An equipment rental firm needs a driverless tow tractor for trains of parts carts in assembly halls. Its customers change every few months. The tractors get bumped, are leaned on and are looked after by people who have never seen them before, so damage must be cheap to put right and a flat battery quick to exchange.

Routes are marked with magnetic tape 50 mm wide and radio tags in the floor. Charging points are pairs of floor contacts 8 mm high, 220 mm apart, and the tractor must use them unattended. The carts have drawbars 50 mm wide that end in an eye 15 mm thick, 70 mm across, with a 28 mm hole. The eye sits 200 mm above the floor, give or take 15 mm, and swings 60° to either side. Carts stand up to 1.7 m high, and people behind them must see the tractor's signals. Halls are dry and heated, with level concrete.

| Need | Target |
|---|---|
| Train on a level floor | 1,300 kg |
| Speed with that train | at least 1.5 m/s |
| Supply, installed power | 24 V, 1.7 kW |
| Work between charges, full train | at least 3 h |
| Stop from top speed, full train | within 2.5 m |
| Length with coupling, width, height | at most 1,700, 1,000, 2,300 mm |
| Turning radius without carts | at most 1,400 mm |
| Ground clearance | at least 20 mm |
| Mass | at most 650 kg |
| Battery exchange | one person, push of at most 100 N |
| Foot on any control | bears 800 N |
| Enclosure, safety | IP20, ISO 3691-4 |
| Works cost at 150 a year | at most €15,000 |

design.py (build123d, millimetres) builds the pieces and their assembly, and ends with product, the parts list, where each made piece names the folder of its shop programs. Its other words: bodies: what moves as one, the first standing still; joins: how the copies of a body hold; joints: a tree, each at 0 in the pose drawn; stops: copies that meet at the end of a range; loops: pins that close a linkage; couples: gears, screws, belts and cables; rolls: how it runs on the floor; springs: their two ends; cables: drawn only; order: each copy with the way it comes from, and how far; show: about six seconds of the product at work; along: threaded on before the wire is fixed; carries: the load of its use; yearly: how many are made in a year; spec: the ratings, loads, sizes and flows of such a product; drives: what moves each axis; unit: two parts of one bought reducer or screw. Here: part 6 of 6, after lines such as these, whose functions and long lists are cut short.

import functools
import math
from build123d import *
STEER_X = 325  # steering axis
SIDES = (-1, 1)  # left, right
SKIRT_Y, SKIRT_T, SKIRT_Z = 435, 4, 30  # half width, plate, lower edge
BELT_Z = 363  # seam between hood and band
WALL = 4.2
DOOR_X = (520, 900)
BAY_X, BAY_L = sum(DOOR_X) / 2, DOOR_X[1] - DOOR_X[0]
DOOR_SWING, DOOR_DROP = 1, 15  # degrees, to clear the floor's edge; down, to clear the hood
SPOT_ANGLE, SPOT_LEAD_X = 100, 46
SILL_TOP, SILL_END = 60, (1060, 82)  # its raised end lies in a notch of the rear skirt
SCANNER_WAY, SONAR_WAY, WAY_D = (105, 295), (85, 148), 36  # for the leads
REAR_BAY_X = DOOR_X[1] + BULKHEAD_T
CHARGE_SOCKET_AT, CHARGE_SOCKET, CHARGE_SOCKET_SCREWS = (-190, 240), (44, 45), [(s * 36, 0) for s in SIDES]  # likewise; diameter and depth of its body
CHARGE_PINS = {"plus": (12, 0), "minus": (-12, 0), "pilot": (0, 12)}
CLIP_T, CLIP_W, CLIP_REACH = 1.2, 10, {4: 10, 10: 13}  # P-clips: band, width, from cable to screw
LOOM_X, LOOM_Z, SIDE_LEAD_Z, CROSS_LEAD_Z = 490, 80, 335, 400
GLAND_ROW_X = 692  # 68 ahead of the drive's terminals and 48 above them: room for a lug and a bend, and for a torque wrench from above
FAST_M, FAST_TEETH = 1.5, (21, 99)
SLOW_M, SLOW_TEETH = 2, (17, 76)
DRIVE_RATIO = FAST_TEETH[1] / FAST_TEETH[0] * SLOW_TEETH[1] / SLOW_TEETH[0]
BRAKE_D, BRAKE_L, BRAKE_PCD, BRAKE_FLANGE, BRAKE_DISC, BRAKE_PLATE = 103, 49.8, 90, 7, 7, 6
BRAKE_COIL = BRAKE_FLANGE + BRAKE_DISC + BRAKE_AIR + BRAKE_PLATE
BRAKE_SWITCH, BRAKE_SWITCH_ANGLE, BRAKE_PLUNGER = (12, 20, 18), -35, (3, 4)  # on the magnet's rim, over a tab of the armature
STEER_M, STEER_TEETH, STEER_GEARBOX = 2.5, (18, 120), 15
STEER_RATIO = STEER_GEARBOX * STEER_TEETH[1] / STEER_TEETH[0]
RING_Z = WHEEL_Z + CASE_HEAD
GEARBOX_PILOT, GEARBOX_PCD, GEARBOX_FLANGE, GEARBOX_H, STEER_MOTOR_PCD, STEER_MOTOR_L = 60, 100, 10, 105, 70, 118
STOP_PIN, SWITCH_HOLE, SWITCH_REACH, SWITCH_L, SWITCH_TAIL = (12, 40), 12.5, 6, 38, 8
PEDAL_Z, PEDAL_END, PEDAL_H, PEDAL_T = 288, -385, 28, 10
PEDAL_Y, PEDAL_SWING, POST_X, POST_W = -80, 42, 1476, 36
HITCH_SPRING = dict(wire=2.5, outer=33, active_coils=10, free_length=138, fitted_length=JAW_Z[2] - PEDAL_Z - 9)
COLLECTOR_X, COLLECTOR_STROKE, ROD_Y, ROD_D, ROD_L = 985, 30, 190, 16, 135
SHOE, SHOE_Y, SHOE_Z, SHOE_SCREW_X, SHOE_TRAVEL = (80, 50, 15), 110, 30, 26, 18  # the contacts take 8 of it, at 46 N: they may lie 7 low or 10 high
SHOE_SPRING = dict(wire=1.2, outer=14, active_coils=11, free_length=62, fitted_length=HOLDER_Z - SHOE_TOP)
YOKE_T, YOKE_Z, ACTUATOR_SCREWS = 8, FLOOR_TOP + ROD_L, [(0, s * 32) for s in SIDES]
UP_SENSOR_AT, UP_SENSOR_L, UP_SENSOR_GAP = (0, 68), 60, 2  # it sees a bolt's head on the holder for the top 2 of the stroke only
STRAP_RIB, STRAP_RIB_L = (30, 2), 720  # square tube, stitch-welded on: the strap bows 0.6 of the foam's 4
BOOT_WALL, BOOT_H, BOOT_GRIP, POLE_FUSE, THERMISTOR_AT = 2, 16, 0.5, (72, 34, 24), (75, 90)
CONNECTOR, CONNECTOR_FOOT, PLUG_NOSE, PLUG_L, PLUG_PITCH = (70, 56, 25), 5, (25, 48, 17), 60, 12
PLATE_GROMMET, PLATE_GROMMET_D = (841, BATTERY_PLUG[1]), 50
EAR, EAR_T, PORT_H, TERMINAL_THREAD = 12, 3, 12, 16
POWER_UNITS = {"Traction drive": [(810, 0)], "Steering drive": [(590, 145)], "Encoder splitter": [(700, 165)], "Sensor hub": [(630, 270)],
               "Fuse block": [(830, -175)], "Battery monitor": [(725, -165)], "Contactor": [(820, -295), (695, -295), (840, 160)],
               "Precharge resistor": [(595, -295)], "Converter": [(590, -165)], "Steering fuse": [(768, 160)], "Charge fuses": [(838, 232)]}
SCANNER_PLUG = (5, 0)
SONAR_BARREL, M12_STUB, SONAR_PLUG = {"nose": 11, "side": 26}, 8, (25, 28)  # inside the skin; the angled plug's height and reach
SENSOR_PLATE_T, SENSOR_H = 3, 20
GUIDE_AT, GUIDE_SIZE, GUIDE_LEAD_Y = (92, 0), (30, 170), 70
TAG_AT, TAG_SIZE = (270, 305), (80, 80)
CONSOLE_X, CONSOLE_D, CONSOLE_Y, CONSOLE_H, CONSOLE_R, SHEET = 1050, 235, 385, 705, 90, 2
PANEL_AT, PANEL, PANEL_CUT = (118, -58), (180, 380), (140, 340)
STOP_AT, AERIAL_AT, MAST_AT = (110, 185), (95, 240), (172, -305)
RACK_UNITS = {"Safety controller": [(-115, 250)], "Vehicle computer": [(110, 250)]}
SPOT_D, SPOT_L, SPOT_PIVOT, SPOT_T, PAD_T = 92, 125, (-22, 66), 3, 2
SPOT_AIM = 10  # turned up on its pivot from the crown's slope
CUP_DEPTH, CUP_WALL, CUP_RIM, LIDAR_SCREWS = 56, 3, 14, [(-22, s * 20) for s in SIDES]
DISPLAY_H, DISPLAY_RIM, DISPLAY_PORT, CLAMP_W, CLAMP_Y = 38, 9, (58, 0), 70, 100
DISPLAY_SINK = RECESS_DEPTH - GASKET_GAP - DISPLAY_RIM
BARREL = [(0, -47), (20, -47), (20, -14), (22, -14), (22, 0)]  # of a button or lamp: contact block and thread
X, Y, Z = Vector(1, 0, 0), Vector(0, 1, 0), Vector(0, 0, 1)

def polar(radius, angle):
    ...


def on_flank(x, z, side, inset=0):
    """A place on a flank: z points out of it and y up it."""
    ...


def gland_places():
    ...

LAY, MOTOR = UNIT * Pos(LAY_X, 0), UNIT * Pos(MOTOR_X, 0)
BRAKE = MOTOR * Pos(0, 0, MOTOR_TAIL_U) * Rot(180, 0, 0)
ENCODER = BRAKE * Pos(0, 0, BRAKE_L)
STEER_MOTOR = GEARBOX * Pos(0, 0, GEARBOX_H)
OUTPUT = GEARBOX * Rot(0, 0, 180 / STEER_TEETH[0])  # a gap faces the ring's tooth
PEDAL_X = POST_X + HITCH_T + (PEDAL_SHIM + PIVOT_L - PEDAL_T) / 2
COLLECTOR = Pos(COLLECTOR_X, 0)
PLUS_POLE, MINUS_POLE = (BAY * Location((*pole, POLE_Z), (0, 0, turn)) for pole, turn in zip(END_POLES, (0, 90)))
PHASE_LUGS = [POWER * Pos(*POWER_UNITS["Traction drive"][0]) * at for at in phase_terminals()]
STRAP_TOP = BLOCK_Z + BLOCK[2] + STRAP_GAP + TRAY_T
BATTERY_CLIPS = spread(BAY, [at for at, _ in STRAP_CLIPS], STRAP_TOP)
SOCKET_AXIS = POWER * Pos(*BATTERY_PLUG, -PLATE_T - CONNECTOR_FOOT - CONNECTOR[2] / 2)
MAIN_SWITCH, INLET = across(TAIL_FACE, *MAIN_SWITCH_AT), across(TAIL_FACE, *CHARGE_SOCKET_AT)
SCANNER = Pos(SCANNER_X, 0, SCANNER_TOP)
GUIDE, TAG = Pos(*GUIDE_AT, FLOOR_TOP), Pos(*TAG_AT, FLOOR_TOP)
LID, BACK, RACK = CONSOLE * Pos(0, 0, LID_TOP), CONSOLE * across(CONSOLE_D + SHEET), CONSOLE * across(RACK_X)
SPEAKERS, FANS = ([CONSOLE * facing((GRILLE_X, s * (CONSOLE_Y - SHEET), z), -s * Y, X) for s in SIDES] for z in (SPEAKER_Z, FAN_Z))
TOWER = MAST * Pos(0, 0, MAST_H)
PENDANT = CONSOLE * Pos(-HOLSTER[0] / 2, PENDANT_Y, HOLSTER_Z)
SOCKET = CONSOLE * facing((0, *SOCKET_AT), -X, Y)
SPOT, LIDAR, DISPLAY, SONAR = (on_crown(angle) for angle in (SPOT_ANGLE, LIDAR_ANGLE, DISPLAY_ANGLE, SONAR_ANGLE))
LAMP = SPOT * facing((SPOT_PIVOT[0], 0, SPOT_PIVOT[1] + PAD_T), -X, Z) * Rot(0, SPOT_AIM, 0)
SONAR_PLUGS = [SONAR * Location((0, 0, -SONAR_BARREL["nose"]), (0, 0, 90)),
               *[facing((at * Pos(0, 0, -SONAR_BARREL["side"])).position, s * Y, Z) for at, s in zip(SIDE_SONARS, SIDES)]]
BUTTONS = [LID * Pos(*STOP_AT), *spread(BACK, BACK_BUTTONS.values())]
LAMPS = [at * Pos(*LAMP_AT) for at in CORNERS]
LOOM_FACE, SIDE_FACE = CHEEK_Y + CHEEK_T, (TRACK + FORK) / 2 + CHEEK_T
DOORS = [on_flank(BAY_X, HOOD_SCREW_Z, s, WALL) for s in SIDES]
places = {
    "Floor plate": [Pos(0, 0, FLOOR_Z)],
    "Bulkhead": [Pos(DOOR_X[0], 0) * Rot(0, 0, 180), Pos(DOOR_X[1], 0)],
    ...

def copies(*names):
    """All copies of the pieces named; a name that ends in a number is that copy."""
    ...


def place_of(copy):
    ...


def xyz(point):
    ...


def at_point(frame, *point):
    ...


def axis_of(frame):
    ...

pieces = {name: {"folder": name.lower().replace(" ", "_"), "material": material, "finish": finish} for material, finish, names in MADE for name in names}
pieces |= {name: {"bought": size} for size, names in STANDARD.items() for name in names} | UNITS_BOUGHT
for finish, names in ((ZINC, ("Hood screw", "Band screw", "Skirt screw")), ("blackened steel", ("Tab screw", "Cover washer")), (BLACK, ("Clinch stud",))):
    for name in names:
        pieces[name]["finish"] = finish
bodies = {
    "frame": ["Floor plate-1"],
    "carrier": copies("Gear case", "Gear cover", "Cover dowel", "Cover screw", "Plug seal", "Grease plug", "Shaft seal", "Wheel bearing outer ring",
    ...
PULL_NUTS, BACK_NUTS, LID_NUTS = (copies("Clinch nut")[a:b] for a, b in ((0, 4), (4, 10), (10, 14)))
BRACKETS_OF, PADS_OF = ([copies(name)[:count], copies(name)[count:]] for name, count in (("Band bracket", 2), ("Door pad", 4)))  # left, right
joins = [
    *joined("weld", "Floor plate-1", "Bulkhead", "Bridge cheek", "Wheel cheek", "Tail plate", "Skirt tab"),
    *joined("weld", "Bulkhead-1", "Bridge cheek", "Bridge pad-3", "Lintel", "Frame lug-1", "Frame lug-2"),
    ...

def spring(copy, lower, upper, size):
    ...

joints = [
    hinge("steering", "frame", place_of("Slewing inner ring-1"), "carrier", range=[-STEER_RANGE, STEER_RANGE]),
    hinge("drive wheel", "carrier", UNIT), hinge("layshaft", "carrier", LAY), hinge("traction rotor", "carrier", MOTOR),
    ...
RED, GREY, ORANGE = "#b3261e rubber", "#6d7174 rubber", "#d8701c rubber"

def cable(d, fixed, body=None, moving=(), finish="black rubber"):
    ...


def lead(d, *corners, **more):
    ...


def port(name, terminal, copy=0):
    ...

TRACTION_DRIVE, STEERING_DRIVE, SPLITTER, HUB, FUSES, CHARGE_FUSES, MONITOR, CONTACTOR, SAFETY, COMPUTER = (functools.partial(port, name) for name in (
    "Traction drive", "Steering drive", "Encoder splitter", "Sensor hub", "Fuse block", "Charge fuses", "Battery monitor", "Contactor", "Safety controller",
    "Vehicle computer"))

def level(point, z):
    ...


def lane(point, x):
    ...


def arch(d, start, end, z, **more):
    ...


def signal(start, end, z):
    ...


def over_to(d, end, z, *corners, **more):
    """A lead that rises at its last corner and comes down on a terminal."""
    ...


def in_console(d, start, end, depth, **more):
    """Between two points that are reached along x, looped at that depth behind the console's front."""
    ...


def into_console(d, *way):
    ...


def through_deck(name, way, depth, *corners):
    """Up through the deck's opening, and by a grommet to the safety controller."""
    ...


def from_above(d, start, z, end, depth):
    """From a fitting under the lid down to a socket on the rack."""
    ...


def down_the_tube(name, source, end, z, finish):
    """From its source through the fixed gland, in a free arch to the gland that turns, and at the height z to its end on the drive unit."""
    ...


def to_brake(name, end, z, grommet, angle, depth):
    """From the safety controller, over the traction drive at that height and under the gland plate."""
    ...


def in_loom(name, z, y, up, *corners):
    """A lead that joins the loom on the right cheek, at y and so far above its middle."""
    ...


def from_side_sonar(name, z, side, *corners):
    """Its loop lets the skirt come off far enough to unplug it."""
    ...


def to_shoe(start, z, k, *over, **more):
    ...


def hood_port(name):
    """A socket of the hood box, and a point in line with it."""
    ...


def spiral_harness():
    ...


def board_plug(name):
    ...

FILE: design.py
def block_end(k, angle=None):
    """The back of a button or lamp; several leads stand round its middle."""
    return at_point((BUTTONS + LAMPS)[k], *((0, 0) if angle is None else polar(6, angle)), BARREL[0][1])


def from_wall(start, end, depth, y):
    """From a speaker or fan, inward to y."""
    return lead(4, start, (start.X, y, start.Z), Vector(CONSOLE_X + depth, end.Y, end.Z), end)


def to_resistor(terminal, way, out):
    """From a ring lug under the second contactor's stud."""
    start, end = CONTACTOR(terminal, 1) + 7 * way - Z * PORT_H / 2, port("Precharge resistor", terminal)
    return lead(4, start, *([start + out * way] if out else []), level(end, start.Z), end, finish=RED)

def to_plug(d, k, x, *corners, **more):
    """Lies in a loop on the battery, so that the plug can be drawn and laid down."""
    end = at_point(SOCKET_AXIS, -CONNECTOR[0] / 2 - PLUG_L, k * PLUG_PITCH)
    return lead(d, *corners, lane(end, x), end, **more)


def from_socket(k):
    start = at_point(SOCKET_AXIS, CONNECTOR[0] / 2, k * PLUG_PITCH)
    return start, lane(start, PLATE_GROMMET[0])


def to_monitor(d, k, name, z, **more):
    """From the battery's socket, round the room over the motor's terminals."""
    (start, foot), end = from_socket(k), MONITOR(name)
    return lead(d, start, foot, level(foot, z), (790, -90, z), level(end, z), end, **more)


ON_STRAP = at_point(BATTERY_CLIPS[0], 0, 0, CLIP_T + 5)
FUSE_END, LUG_END = level(at_point(PLUS_POLE, POLE_FUSE[1] / 2 - POLE_FUSE[0], 0), ON_STRAP.Z), at_point(MINUS_POLE, -34, 0, 6)
THERMISTOR = at_point(places["Battery thermistor"][0], 0, 0, 6)
SWITCH_IN, SWITCH_OUT = (at_point(MAIN_SWITCH, s * 15, 0, -70 - PORT_H) for s in SIDES)
SECOND_LUG = SWITCH_IN + X * PORT_H / 2 - 7 * Z  # the charge line shares the battery's stud
INLET_PINS = {name: at_point(INLET, *at, -CHARGE_SOCKET[1] - PORT_H) for name, at in CHARGE_PINS.items()}
SWITCH_ON_BRAKE = at_point(BRAKE, *polar(BRAKE_D / 2 + BRAKE_SWITCH[0] - 1, BRAKE_SWITCH_ANGLE), BRAKE_COIL + BRAKE_PLUNGER[1] + BRAKE_SWITCH[2] / 2)
UP_SENSOR_TOP = at_point(places["Collector sensor"][0], 0, 0, UP_SENSOR_L + SWITCH_TAIL)
NEAR, FAR, CROSS_X = LOOM_FACE + CLIP_T + 3, LOOM_FACE + CLIP_T + 7, REAR_BAY_X + CLIP_T + 2  # where the clips hold their leads
TERMINAL_BOX, BRAKE_TOP, ENCODER_PLUG = at_point(MOTOR, 64, 0, -31), at_point(BRAKE, BRAKE_D / 2 - 0.1, 0, 38), at_point(ENCODER, 36, 0, 16)
PHASE_ENDS = {core: at_point(at, -34, 0, 6) for core, at in zip("UVW", PHASE_LUGS)}
UNDER_GLAND = {name: level(at.position, 480) for name, at in gland_places().items()}
SWITCH_TOPS = [at_point(at, 0, 0, SWITCH_L + SWITCH_TAIL) for at in places["Limit switch"]]
SONAR_ENDS = [at_point(at, SONAR_PLUG[1], 0, 7 - SONAR_PLUG[0]) for at in SONAR_PLUGS]
DISPLAY_SOCKET = [at_point(DISPLAY, *DISPLAY_PORT, -DISPLAY_SINK - DISPLAY_H - PORT_H - out) for out in (0, SHEET + 50)]
ACTUATOR_WAY, PILOT_WAY, SENSOR_WAY = (at_point(places["Grommet"][k], *polar(9, angle)) for k, angle in ((2, 225), (0, 315), (3, 300)))
OVER_RING, OVER_RIB = RING_Z - 5, STRAP_TOP + STRAP_RIB[0] + 11
cables = [
    to_plug(10, 1, 575, FUSE_END, lane(FUSE_END, ON_STRAP.X), (ON_STRAP.X, 25, ON_STRAP.Z), (ON_STRAP.X, 70, OVER_RIB),
            (ON_STRAP.X, 125, OVER_RIB), (575, 125, OVER_RIB), finish=RED),
    to_plug(10, -1, 610, LUG_END, LUG_END - 76 * Y, (760, 150, OVER_RIB), (610, 150, OVER_RIB)),
    to_plug(4, 0, 592, THERMISTOR, level(THERMISTOR, 368), (592, 130, 368), finish=GREY),
    lead(10, *from_socket(1), level(from_socket(1)[1], 480), level(lane(SWITCH_IN, 965), 480), lane(SWITCH_IN, 965), SWITCH_IN, finish=RED),
    over_to(10, FUSES("plus in"), 490, SWITCH_OUT, lane(SWITCH_OUT, 1005), finish=RED), to_monitor(10, -1, "minus in", 532),
    to_monitor(4, 0, "sensor", 570, finish=GREY), arch(10, MONITOR("minus out"), FUSES("minus in"), 490),
    arch(10, FUSES("plus"), CONTACTOR("a"), 530, finish=RED), arch(10, CONTACTOR("b"), CONTACTOR("a", 1), 530, finish=RED),
    arch(10, CONTACTOR("b", 1), TRACTION_DRIVE("plus"), 545, finish=RED), arch(10, FUSES("minus"), TRACTION_DRIVE("minus"), 510), to_resistor("a", -Y, 33),
    to_resistor("b", -X, 0), arch(10, CHARGE_FUSES("shoes"), CONTACTOR("b", 2), 525, finish=RED), to_shoe(CONTACTOR("a", 2), 530, 0, finish=RED),
    over_to(10, CHARGE_FUSES("battery"), 520, SECOND_LUG, SECOND_LUG - 40 * Z, lane(SECOND_LUG - 40 * Z, 945), finish=RED),
    over_to(8, CHARGE_FUSES("socket"), 580, INLET_PINS["plus"], lane(INLET_PINS["plus"], 985), finish=RED),
    over_to(8, FUSES("socket minus"), 480, INLET_PINS["minus"], lane(INLET_PINS["minus"], 985)),
    to_shoe(FUSES("charge minus"), 510, 1), arch(6, FUSES("aux"), MONITOR("supply"), 470), arch(6, MONITOR("controls"), port("Converter", "in"), 480),
    arch(8, TRACTION_DRIVE("aux"), port("Steering fuse", "in"), 500), arch(8, port("Steering fuse", "out"), STEERING_DRIVE("supply"), 495),
    signal(MONITOR("bus"), TRACTION_DRIVE("bus in"), 490),
    lead(4, TRACTION_DRIVE("bus out"), level(TRACTION_DRIVE("bus out"), 515), (720, 125, 515), level(STEERING_DRIVE("bus in"), 515), STEERING_DRIVE("bus in"),
         finish=GREY),

    *[down_the_tube(core, [PHASE_ENDS[core], lane(PHASE_ENDS[core], GLAND_ROW_X)], TERMINAL_BOX + X * x, TERMINAL_BOX.Z, ORANGE)
      for core, x in (("U", 0), ("V", -10), ("W", 10))],
    down_the_tube("encoder", [SPLITTER("speed in"), level(SPLITTER("speed in"), 480), UNDER_GLAND["encoder"]], ENCODER_PLUG + X * 3, OVER_RING, GREY),
    to_brake("brake", BRAKE_TOP - X * 4, 545, 1, 45, 175), to_brake("brake switch", SWITCH_ON_BRAKE, 520, 1, 315, 190),
    *[arch(d, at_point(STEER_MOTOR, 0, s * 13, STEER_MOTOR_L + PORT_H), STEERING_DRIVE(name), 722, finish=finish)
      for d, s, name, finish in ((8, -1, "motor", ORANGE), (5, 1, "encoder", GREY))],
    over_to(4, SPLITTER("angle in"), 490, (STEER_X, 66, 459), (STEER_X, 205, 459), (535, 205, 459), finish=GREY),
    signal(SPLITTER("angle out"), STEERING_DRIVE("angle"), 470), signal(SPLITTER("speed out"), TRACTION_DRIVE("encoder"), 490),

    in_loom("scanner", 465, NEAR, 2, at_point(SCANNER, *SCANNER_PLUG, 14), *[(SCANNER_WAY[0], y, SCANNER_WAY[1]) for y in (0, NEAR)], (170, NEAR, LOOM_Z + 2)),
    in_loom("tag reader", 460, FAR, -2, at_point(TAG, 0, 0, SENSOR_PLATE_T), (*TAG_AT, LOOM_Z - 2), (300, FAR, LOOM_Z - 2)),
    in_loom("nose sonar", 465, FAR, 2, SONAR_ENDS[0], SONAR_ENDS[0] + 57 * Y,
            *[(x, y, SONAR_WAY[1]) for x, y in ((140, 85), (140, 120), (SONAR_WAY[0], 120), (SONAR_WAY[0], FAR))], (170, FAR, LOOM_Z + 2)),
    in_loom("guide sensor", 460, NEAR, -2, at_point(GUIDE, 0, GUIDE_LEAD_Y, SENSOR_PLATE_T), *[(GUIDE_AT[0], y, 66) for y in (GUIDE_LEAD_Y, NEAR)],
            (170, NEAR, LOOM_Z - 2)),
    lead(4, SWITCH_TOPS[1], level(SWITCH_TOPS[1], 502), (390, 235, 502), level(HUB("right switch"), 502), HUB("right switch"), finish=GREY),
    lead(4, SWITCH_TOPS[0], level(SWITCH_TOPS[0], 502), (280, -60, 502), (280, 120, 502), (390, 290, 502), level(HUB("left switch"), 502), HUB("left switch"),
         finish=GREY),
    from_side_sonar("left sonar", 460, -1, (1000, -398, CROSS_LEAD_Z), (CROSS_X, -300, CROSS_LEAD_Z), (CROSS_X, 200, CROSS_LEAD_Z)),
    from_side_sonar("right sonar", 510, 1), spiral_harness(), lead(5, *DISPLAY_SOCKET, *hood_port("display"), finish=GREY),
    lead(4, at_point(LAMP, 0, 0, -0.4 * SPOT_L), at_point(LAMP, 0, 0, (SPOT_PIVOT[0] - SPOT_LEAD_X) / math.cos(math.radians(SPOT_AIM))),
         at_point(SPOT, SPOT_LEAD_X, 0, -85), *hood_port("spot")),
    lead(4, *[at_point(LIDAR, LIDAR_SCREWS[0][0], y, z) for y, z in ((0, -CUP_DEPTH), (0, -80), (-80, -80))], at_point(SPOT, -110, -80, -50),
         *hood_port("lidar"), finish=GREY),

    into_console(4, CONTACTOR("coil and mirror"), 520, 0, 225, SAFETY("contactor 1"), 120),
    into_console(4, CONTACTOR("coil and mirror", 1), 560, 0, 135, SAFETY("contactor 2"), 120), into_console(4, MONITOR("key"), 495, 0, 45, block_end(2, 0), 170),
    through_deck("charge plug", PILOT_WAY, 185, INLET_PINS["pilot"], lane(INLET_PINS["pilot"], 1010)), through_deck("collector up", SENSOR_WAY, 165, UP_SENSOR_TOP),
    into_console(6, port("Converter", "out"), 480, 1, 225, SAFETY("supply"), 140),
    into_console(5, TRACTION_DRIVE("torque off"), 500, 1, 135, SAFETY("traction torque off"), 130),
    into_console(4, STEERING_DRIVE("torque off"), 600, 3, 120, SAFETY("steering torque off"), 130),
    into_console(6, SPLITTER("safety"), 480, 2, 135, SAFETY("speed and angle"), 150),
    into_console(4, CONTACTOR("coil and mirror", 2), 540, 2, 315, SAFETY("charge contactor"), 155),
    into_console(5, STEERING_DRIVE("bus out"), 550, 2, 45, COMPUTER("drive bus"), 120), into_console(8, HUB("safety trunk"), 560, 3, 210, SAFETY("hub"), 140),
    into_console(6, HUB("data trunk"), 550, 3, 30, COMPUTER("hub"), 120),
    lead(4, at_point(COLLECTOR, 0, 0, YOKE_Z + YOKE_T + 140), (COLLECTOR_X, 0, 440), lane(ACTUATOR_WAY, CONSOLE_X - 30), lane(ACTUATOR_WAY, CONSOLE_X + 220),
         lane(board_plug("collector"), CONSOLE_X + 220), board_plug("collector"), finish=GREY),

    in_console(4, block_end(1), SAFETY("back stop"), 120, finish=GREY), in_console(4, block_end(2, 180), SAFETY("key"), 120, finish=GREY),
    in_console(4, block_end(3), SAFETY("reset"), 135, finish=GREY), in_console(4, block_end(4), SAFETY("release"), 160, finish=GREY),
    from_above(4, block_end(0), 955, SAFETY("top stop"), 160), in_console(5, SAFETY("board supply"), board_plug("supply"), 125),
    in_console(4, SAFETY("board"), board_plug("safety"), 120, finish=GREY), in_console(5, COMPUTER("board"), board_plug("computer"), 115, finish=GREY),
    from_above(5, at_point(LID, *PANEL_AT, -28), 975, COMPUTER("panel"), 130), from_above(4, at_point(LID, *AERIAL_AT, -14), 950, COMPUTER("aerial"), 120),
    from_above(6, TOWER.position, 898, board_plug("tower"), 90),
    *[from_above(4, block_end(k), 950, board_plug(name), 70) for k, name in ((5, "left lamp"), (6, "right lamp"))],
    *[from_wall(at_point(at, 0, 0, 25), board_plug(name), 110, s * 260) for at, name, s in zip(FANS, ("left fan", "right fan"), SIDES)],
    from_wall(at_point(SPEAKERS[0], 0, 0, 41), COMPUTER("left speaker"), 120, -260), from_wall(at_point(SPEAKERS[1], 0, 0, 41), COMPUTER("right speaker"), 120, 260),
    in_console(4, at_point(SOCKET, 3, 0, -14), COMPUTER("pendant"), 140, finish=GREY),
    in_console(4, at_point(SOCKET, -3, 0, -14), SAFETY("pendant"), 125, finish=GREY),

    cable(9, [(point, Vector(way).normalized()) for point, way in ((at_point(PENDANT, 0, 0, 130), Z), ((1022, 200, 1145), -Y), ((1004, 158, 1050), -Z),
          ((998, 125, 925), (0, -0.6, -1)), ((1004, -20, 884), (0, -1, -0.1)), (at_point(SOCKET, 28, 0, 26), -Y))])]


# ---------------------------------------------------------------- order of assembly
def put(way, travel, *names):
    return [{"put": copies(*names), "from": xyz(way), "travel": travel}]


def along(path, *names):
    return [{"put": copies(*names), "path": [xyz(move) for move in path]}]


def fit(travel, *names):
    """Each copy comes in along its own axis (against it, if the travel is negative); those that lie alike share a step."""
    steps = []
    for name in names:
        alike = {}
        for copy in copies(name):
            alike.setdefault(tuple(xyz(axis_of(place_of(copy)) * math.copysign(1, travel))), []).append(copy)
        steps += [step for way, those in alike.items() for step in put(way, abs(travel), *those)]
    return steps


def pair(travel, *names):
    """The left copy from the left, the right one from the right."""
    return [step for name in names for copy, s in zip(copies(name), SIDES) for step in put(s * Y, travel, copy)]


def first(*names):
    return [{"put": copies(*names)}]


def group(name, *steps):
    return [{"group": name, "steps": [step for some in steps for step in some]}]


def bearing(name, k=1):
    return f"{name} bearing outer ring-{k}", f"{name} bearing inner ring-{k}"


def sideways(name):
    """Each copy comes in along its own x axis."""
    return [step for copy in copies(name) for step in put(Plane(place_of(copy)).x_dir, 20, copy)]


def hang_door(k):
    """Its tongue goes up behind the hood, and its foot swings in onto the floor."""
    name, s = ("left door", "right door")[k], SIDES[k]
    down = -Plane(DOORS[k]).y_dir.rotate(Axis.X, s * DOOR_SWING)
    swing = {"at": xyz(on_flank(BAY_X, BELT_Z, s, WALL).position), "axis": xyz(s * X), "angle": DOOR_SWING}
    return group(name, first(f"Battery door-{k + 1}"), fit(30, *PADS_OF[k])) + [along([down * (DOOR_DROP - 1), 60 * s * Y], f"@{name}")[0] | {"turn": swing}]


SILL_FIXINGS = [copy for copy in copies("Skirt screw", "Tab screw") for at in [place_of(copy).position] if DOOR_X[0] < at.X < SILL_END[0] and at.Z < SILL_END[1]]
order = [step for some in (
    first("Floor plate"), put(Z, 420, "Bulkhead"), put(Z, 420, "Bridge cheek"), put(Z, 40, "Bridge pad"), fit(40, "Lintel"), sideways("Shelf lug"),
    put(Z, 340, "Tail plate"), put(Z, 340, "Wheel cheek"), put(Z, 120, "Deck"), put(Z, 400, "Skirt tab"), sideways("Frame lug"), fit(30, "Hood pin"),
    fit(30, "Bridge dowel"), put(Y, 860, "Tray guide"), fit(40, *copies("Guide screw")[:3]), along([90 * X, 820 * Y], *copies("Guide screw")[3:]),
    fit(100, "Main switch", "Charge socket"), fit(30, "Main switch screw", "Charge socket screw"),

    [step for k in (1, 2) for step in group(f"rear wheel {k}", first(f"Rear wheel-{k}", f"Rear tyre-{k}", f"Rear wheel bearings-{k}"),
                                            fit(10, f"Wheel spacer-{2 * k - 1}", f"Wheel spacer-{2 * k}")) + put(-Z, 220, f"@rear wheel {k}")],
    pair(160, "Rear axle"), [step for copy, s in zip(copies("Axle keeper"), SIDES) for step in along([14 * Z, 80 * s * Y], copy)], fit(80, "Keeper screw"),

    group("collector", first("Shoe holder"), group("left shoe", first("Charging shoe-1"), fit(30, "Shoe post-1")),
          group("right shoe", first("Charging shoe-2"), fit(30, "Shoe post-2")),
          put(-Z, 60, "Shoe spring"), put(-Z, 120, "@left shoe"), put(-Z, 120, "@right shoe"),
          fit(40, "Target bolt", "Shoe lug", "Lug washer", "Lug spring washer", "Lug screw"), fit(130, "Shoe screw", "Guide rod"),
          group("yoke", first("Collector yoke"), fit(70, "Collector sensor", "Collector sensor nut")), put(Z, 60, "@yoke"), fit(40, "Yoke screw"),
          put(Z, 90, "Actuator", "Actuator rod"), fit(170, "Actuator screw"), fit(120, "Holder screw")),
    put(Z, 440, "@collector"), fit(40, "Rod foot screw"),

    group("hitch", first("Hitch back"), put(X, 30, "Backstop-1"), put(X, 30, "Backstop-2"), put(X, 30, "Hitch jaw"), put(X, 100, "Pedal post", "Pin guide")),
    put(X, 60, "@hitch"), fit(200, "Hitch bolt"), put(X, 90, "Drawbar", "Hitch spring"), put(X, 80, "Hitch washer"), fit(280, "Hitch pin"), fit(90, "Cross pin"),
    group("pedal", first("Pedal"), fit(20, "Pedal tread")), fit(40, "Pedal shim"), put(X, 50, "@pedal"), fit(40, "Pedal pivot"),

    # each bearing is pressed on by its inner ring; the two shafts go into the case together, in mesh
    group("drive unit", first("Gear case"), fit(30, "Cover dowel", "Case dowel"),
          group("gear train", first("Wheel shaft"), put(-Y, 100, *bearing("Wheel")), sideways("Wheel gear key"), fit(80, "Wheel gear", "Wheel gear circlip"),
                put(-Y, 30, *bearing("Tail")),
                group("layshaft", first("Layshaft"), sideways("Lay gear key"), fit(50, "Lay gear", "Layshaft shim"), put(Y, 30, *bearing("Layshaft")),
                      put(-Y, 30, *bearing("Layshaft", 2))),
                put(Z, 100, "@layshaft")),
          put(-Y, 180, "@gear train"), fit(40, "Gear cover", "Cover screw", "Plug seal", "Grease plug"), put(Y, 100, "Shaft seal"),
          group("traction motor", first("Traction motor", "Traction stator", "Traction rotor"), put(-Y, 50, "Motor O-ring"), put(Z, 60, "Pinion key"),
                fit(40, "Motor pinion", "Pinion circlip")),
          put(Y, 120, "@traction motor"), fit(240, "Motor screw"), put(Z, 80, "Brake key"),
          put(Y, 100, "Brake body", "Brake armature", "Brake switch", "Brake disc"), fit(100, "Brake screw"),
          put(Y, 40, "Motor encoder", "Encoder disc"), fit(40, "Encoder screw"), put(Z, 40, "Wheel key"), put(Y, 200, "Drive wheel", "Drive tyre"),
          fit(130, "Wheel end plate", "Wheel screw"),
          fit(50, "Steering ring", "Case screw", "Ring stop pin", "Cable tube"), fit(90, "Tube screw"), put(Z, 90, "Slewing outer ring", "Slewing inner ring"),
          fit(90, "Slewing outer screw"), group("seat", first("Bearing seat"), fit(20, "Seat pin")), put(Z, 90, "@seat"),
          group("bridge", first("Bridge"), fit(70, "Bridge stop pin", "Limit switch", "Limit switch nut")), put(Z, 90, "@bridge"), fit(70, "Slewing inner screw"),
          put(Z, 40, "Angle ring", "Angle reader"), fit(40, "Angle ring screw", "Reader screw", "Tube gland")),
    put(Z, 520, "@drive unit"), fit(60, "Bridge bolt"),
    group("steering gear", first("Steering gearbox", "Gearbox output", "Gearbox input", "Steering motor", "Steering rotor"),
          put(Plane(OUTPUT).x_dir, 70, "Steering key"), fit(-70, "Steering pinion"), fit(30, "Pinion end plate", "Pinion screw"),
          fit(150, "Steering motor screw")),
    put(Z, 120, "@steering gear"), fit(260, "Gearbox screw"),
    fit(20, "Loom clip", "Lead clip", "Clip screw"),

    group("guide sensor", first("Guide plate"), fit(-20, "Guide sensor"), fit(20, "Sensor screw-1", "Sensor screw-2")), put(Z, 40, "@guide sensor"),
    group("tag reader", first("Tag plate"), fit(-20, "Tag reader"), fit(20, "Sensor screw-3", "Sensor screw-4")), put(Z, 40, "@tag reader"),
    fit(40, "Sensor plate screw"),
    fit(55, "Shelf screw"), put(Z, 40, *copies("Shelf nut")[:4]), put(Z, 40, *copies("Shelf washer")[:4]),
    group("scanner", first("Scanner shelf"), fit(-30, "Scanner"), fit(60, "Scanner screw")), along([22 * Z, -180 * X], "@scanner"),
    put(Z, 40, *copies("Shelf washer")[4:]), put(Z, 40, *copies("Shelf nut")[4:]),

    put(Y, 880, "Battery runner"), fit(420, "Runner screw"),
    group("battery", first("Battery tray"), put(Y, 20, "Tray end"), fit(20, "Tray nut"),
          [step for copy, s in zip(copies("Tray pad"), SIDES) for step in along([-20 * s * X, 120 * Z], copy)],
          [step for k in (1, 2, 3) for step in group(f"block {k}", first(f"Battery-{k}"), fit(20, f"Block spacer-{k + 1}")) + put(Z, 250, f"@block {k}")],
          put(Z, 250, "Battery-4"),
          group("strap", first("Battery strap"), fit(20, "Strap rib"), fit(240, "Strap pad"), fit(20, "Battery clip", "Battery clip screw"),
                along([20 * Y, -220 * Z], "Block spacer-1"), along([-20 * Y, -220 * Z], "Block spacer-5")),
          put(Z, 250, "@strap"), fit(250, "Strap screw"),
          fit(50, "Battery link", "Cable lug", "Pole fuse", "Pole washer", "Pole spring washer", "Pole screw", "Link cover", "Lug boot", "Battery thermistor")),
    put(Y, 860, "@battery"), fit(60, "Tray screw", "Catch screw"),
    group("power plate", first("Power plate"), fit(20, "Power plate nut", "Plate grommet"), fit(100, *POWER_UNITS, "Power unit screw"),
          group("glands", first("Gland plate"), fit(30, "Power gland", "Signal gland", "Power gland nut", "Signal gland nut")), put(Z, 110, "@glands"),
          fit(160, "Gland plate screw"), put(-Z, 40, "Battery socket"), fit(40, "Battery socket screw")),
    put(Z, 160, "@power plate"), fit(60, "Plate screw"), along([-70 * X, -35 * Z, 200 * Y], "Battery plug"),
    fit(230, "Phase lug", "Phase washer", "Phase spring washer", "Phase screw"),

    group("console", first("Console shell"), put(-Z, 20, "Console base"), group("rack", first("Control rack"), fit(20, "Rack nut")), put(Z, 580, "@rack"),
          put(Z, 150, "Mast step"), put(Z, 70, "Lamp shelf"), put(Z, 20, "Console lid"), put(-X, 30, "Console cowl", "Pendant holster"),
          fit(-20, "Clinch stud"), fit(15, *PULL_NUTS, *LID_NUTS),
          *[along([-10 * X, -60 * s * Y, 60 * X], *nuts) for s, nuts in zip(SIDES, (BACK_NUTS[:3], BACK_NUTS[3:]))],
          fit(60, "Corner lamp"), fit(55, "Button nut-6", "Button nut-7"), put(Z, 70, "Corner lens"),
          *[along([-30 * Z, -90 * s * Y, 260 * X], *copies("Lens screw")[1 + s:3 + s]) for s in SIDES], fit(30, "Grommet"),
          fit(60, "Speaker", "Fan", "Stud nut", "Flush pull", "Pull screw", "Pendant socket", "Socket nut"),
          fit(230, *RACK_UNITS, "Rack unit screw", "Board post", "Interface board", "Board screw"),
          fit(60, "Operator panel", "Panel screw", "Stop button-1", "Aerial", "Aerial nut"), fit(55, "Button nut-1"),
          fit(70, "Mast foot", "Foot screw"), fit(220, "Mast"), fit(70, "Mast set screw", "Tower lamp", "Tower set screw")),
    put(Z, 120, "@console"), fit(40, "Console washer", "Console bolt"),
    group("console back", first("Console back"), fit(60, "Stop button-2", "Key switch", "Reset button", "Release button"), fit(55, *copies("Button nut")[1:5])),
    along([25 * X, 70 * Z, 260 * X], "@console back"), fit(30, "Back screw"), put(Z, 150, "Pendant", "Pendant button"),

    group("nose band", first("Nose band"), fit(30, "Nose sonar", "Nose sonar nut"), fit(-20, "Sonar plug-1")), put(-X, 560, "@nose band"),
    group("left band", first("Left rear band"), put(Y, 60, *BRACKETS_OF[0])), put(-Y, 60, "@left band"),
    group("right band", first("Right rear band"), put(-Y, 60, *BRACKETS_OF[1])), put(Y, 60, "@right band"),
    fit(30, "Reflector", *copies("Cover washer")[4:], "Band screw"), fit(200, "Bracket washer", "Bracket screw"), put(-X, 580, "Front skirt"),
    group("left skirt", first("Left rear skirt"), fit(60, "Side sonar-1", "Side sonar nut-1"), fit(-20, "Sonar plug-2")), put(-Y, 360, "@left skirt"),
    group("right skirt", first("Right rear skirt"), fit(60, "Side sonar-2", "Side sonar nut-2"), fit(-20, "Sonar plug-3")), put(Y, 360, "@right skirt"),
    fit(30, *[copy for copy in copies("Skirt screw", "Tab screw") if copy not in SILL_FIXINGS]),
    group("hood", first("Hood"), *[along([-10 * s * Y, -60 * Z], copy) for copy, s in zip(copies("Hood bracket"), SIDES)],
          fit(-80, "Lidar cup"), put(axis_of(LIDAR), 80, "Lidar", "Lidar optics"), fit(30, "Lidar screw"),
          fit(30, "Display gasket"), put(axis_of(DISPLAY), 70, "Display", "Display glass"), fit(-40, "Display strap"), fit(40, "Hood box", "Display screw"),
          fit(40, "Spot pad-1", "Spot bracket", "Spot bolt"),
          fit(-40, "Spot pad-2"), fit(40, "Spot washer", "Spot nut"), fit(20, "Spot grommet"),
          put(axis_of(SPOT), 90, "Spot lamp", "Spot lens"), fit(30, "Spot pivot screw")),
    along([2 * Z, -60 * X, 1750 * Z], "@hood"), fit(30, *copies("Cover washer")[:4], "Hood screw"),
    hang_door(0), hang_door(1), pair(30, "Sill"), fit(30, *SILL_FIXINGS),
) for step in some]

product = {
    "name": "Driverless tow tractor",
    "yearly": 150,
    "pieces": pieces,
    "bodies": bodies,
    "joins": joins,
    "joints": joints,
    "stops": [*[{"joint": "pedal", "at": at, "between": ["Pedal-1", jaw]} for at, jaw in zip((0, PEDAL_SWING), copies("Hitch jaw")[1:])],
              {"joint": "hitch pin", "at": 0, "between": ["Hitch pin-1", "Hitch jaw-3"]},
              *[{"joint": f"{side} shoe", "at": at, "between": [copy, "Shoe holder-1"]} for k, side in enumerate(("left", "right"), 1)
                for at, copy in ((0, f"Shoe screw-{2 * k}"), (SHOE_TRAVEL, f"Shoe post-{k}"))]],
    "loops": [{"between": ["pedal", "hitch pin"], "type": "slot", "at": [PEDAL_X + PEDAL_T / 2, 0, PEDAL_Z], "axis": [1, 0, 0], "along": [0, 1, 0]}],
    "couples": [{"follows": "layshaft", "drive": "drive wheel", "ratio": -SLOW_TEETH[1] / SLOW_TEETH[0], "between": ["Layshaft-1", "Wheel gear-1"]},
                {"follows": "traction rotor", "drive": "layshaft", "ratio": -FAST_TEETH[1] / FAST_TEETH[0], "between": ["Motor pinion-1", "Lay gear-1"]},
                {"follows": "steering pinion", "drive": "steering", "ratio": -STEER_TEETH[1] / STEER_TEETH[0], "between": ["Steering pinion-1", "Steering ring-1"]},
                {"follows": "steering rotor", "drive": "steering pinion", "ratio": STEER_GEARBOX, "between": ["Gearbox input-1", "Gearbox output-1"], "unit": True}],
    "drives": [{"joint": "drive wheel", "by": ["Traction stator-1", "Traction rotor-1"], "rated": round(3.8 * DRIVE_RATIO * 0.95),
                "peak": round(13.3 * DRIVE_RATIO * 0.95), "speed": round(3000 * 6 / DRIVE_RATIO), "brake": True},
               {"joint": "steering", "by": ["Steering motor-1", "Steering rotor-1"], "rated": 110, "peak": 250, "speed": round(3000 * 6 / STEER_RATIO)},
               {"joint": "collector", "by": ["Actuator-1", "Actuator rod-1"], "rated": 300, "peak": 300, "speed": 15}],
    "rolls": {"along": [-1, 0, 0], "wheels": [["drive wheel", "Drive tyre-1"], ["left wheel", "Rear tyre-1"], ["right wheel", "Rear tyre-2"]],
              "driven_by": "drive wheel"},
    "springs": [spring("Hitch spring-1", "hitch pin", "frame", HITCH_SPRING),
                *[spring(f"Shoe spring-{k + 1}", ("left shoe", "right shoe")[k // 2], "collector", SHOE_SPRING) for k in range(4)]],
    "cables": cables,
    "order": order,
    "carries": [{"on": ["Hitch pin-1"], "newtons": 2400, "way": [1, 0, 0]}],
    "spec": {"size": [None, 2 * SKIRT_Y, None], "volts": 24, "watts": 1700, "ip": 20,
             "grams": 500000,
             "loads": [{"joint": "drive wheel", "newton_metres": 266}, {"joint": "pedal", "newtons": 800}]},
    "show": [{"move": {"collector": COLLECTOR_STROKE}, "seconds": 0.6}, {"move": {"collector": 0, "pedal": PEDAL_SWING}, "seconds": 0.7},
             {"move": {"pedal": 0}, "seconds": 0.4},
             {"light": True, "seconds": 0.3}, {"move": {"drive wheel": 540}, "seconds": 2.2}, {"move": {"steering": 70, "hitch": -35}, "seconds": 1},
             {"move": {"steering": -70, "hitch": 35}, "seconds": 1.4}, {"move": {"steering": 0, "hitch": 0}, "seconds": 0.8}],
}
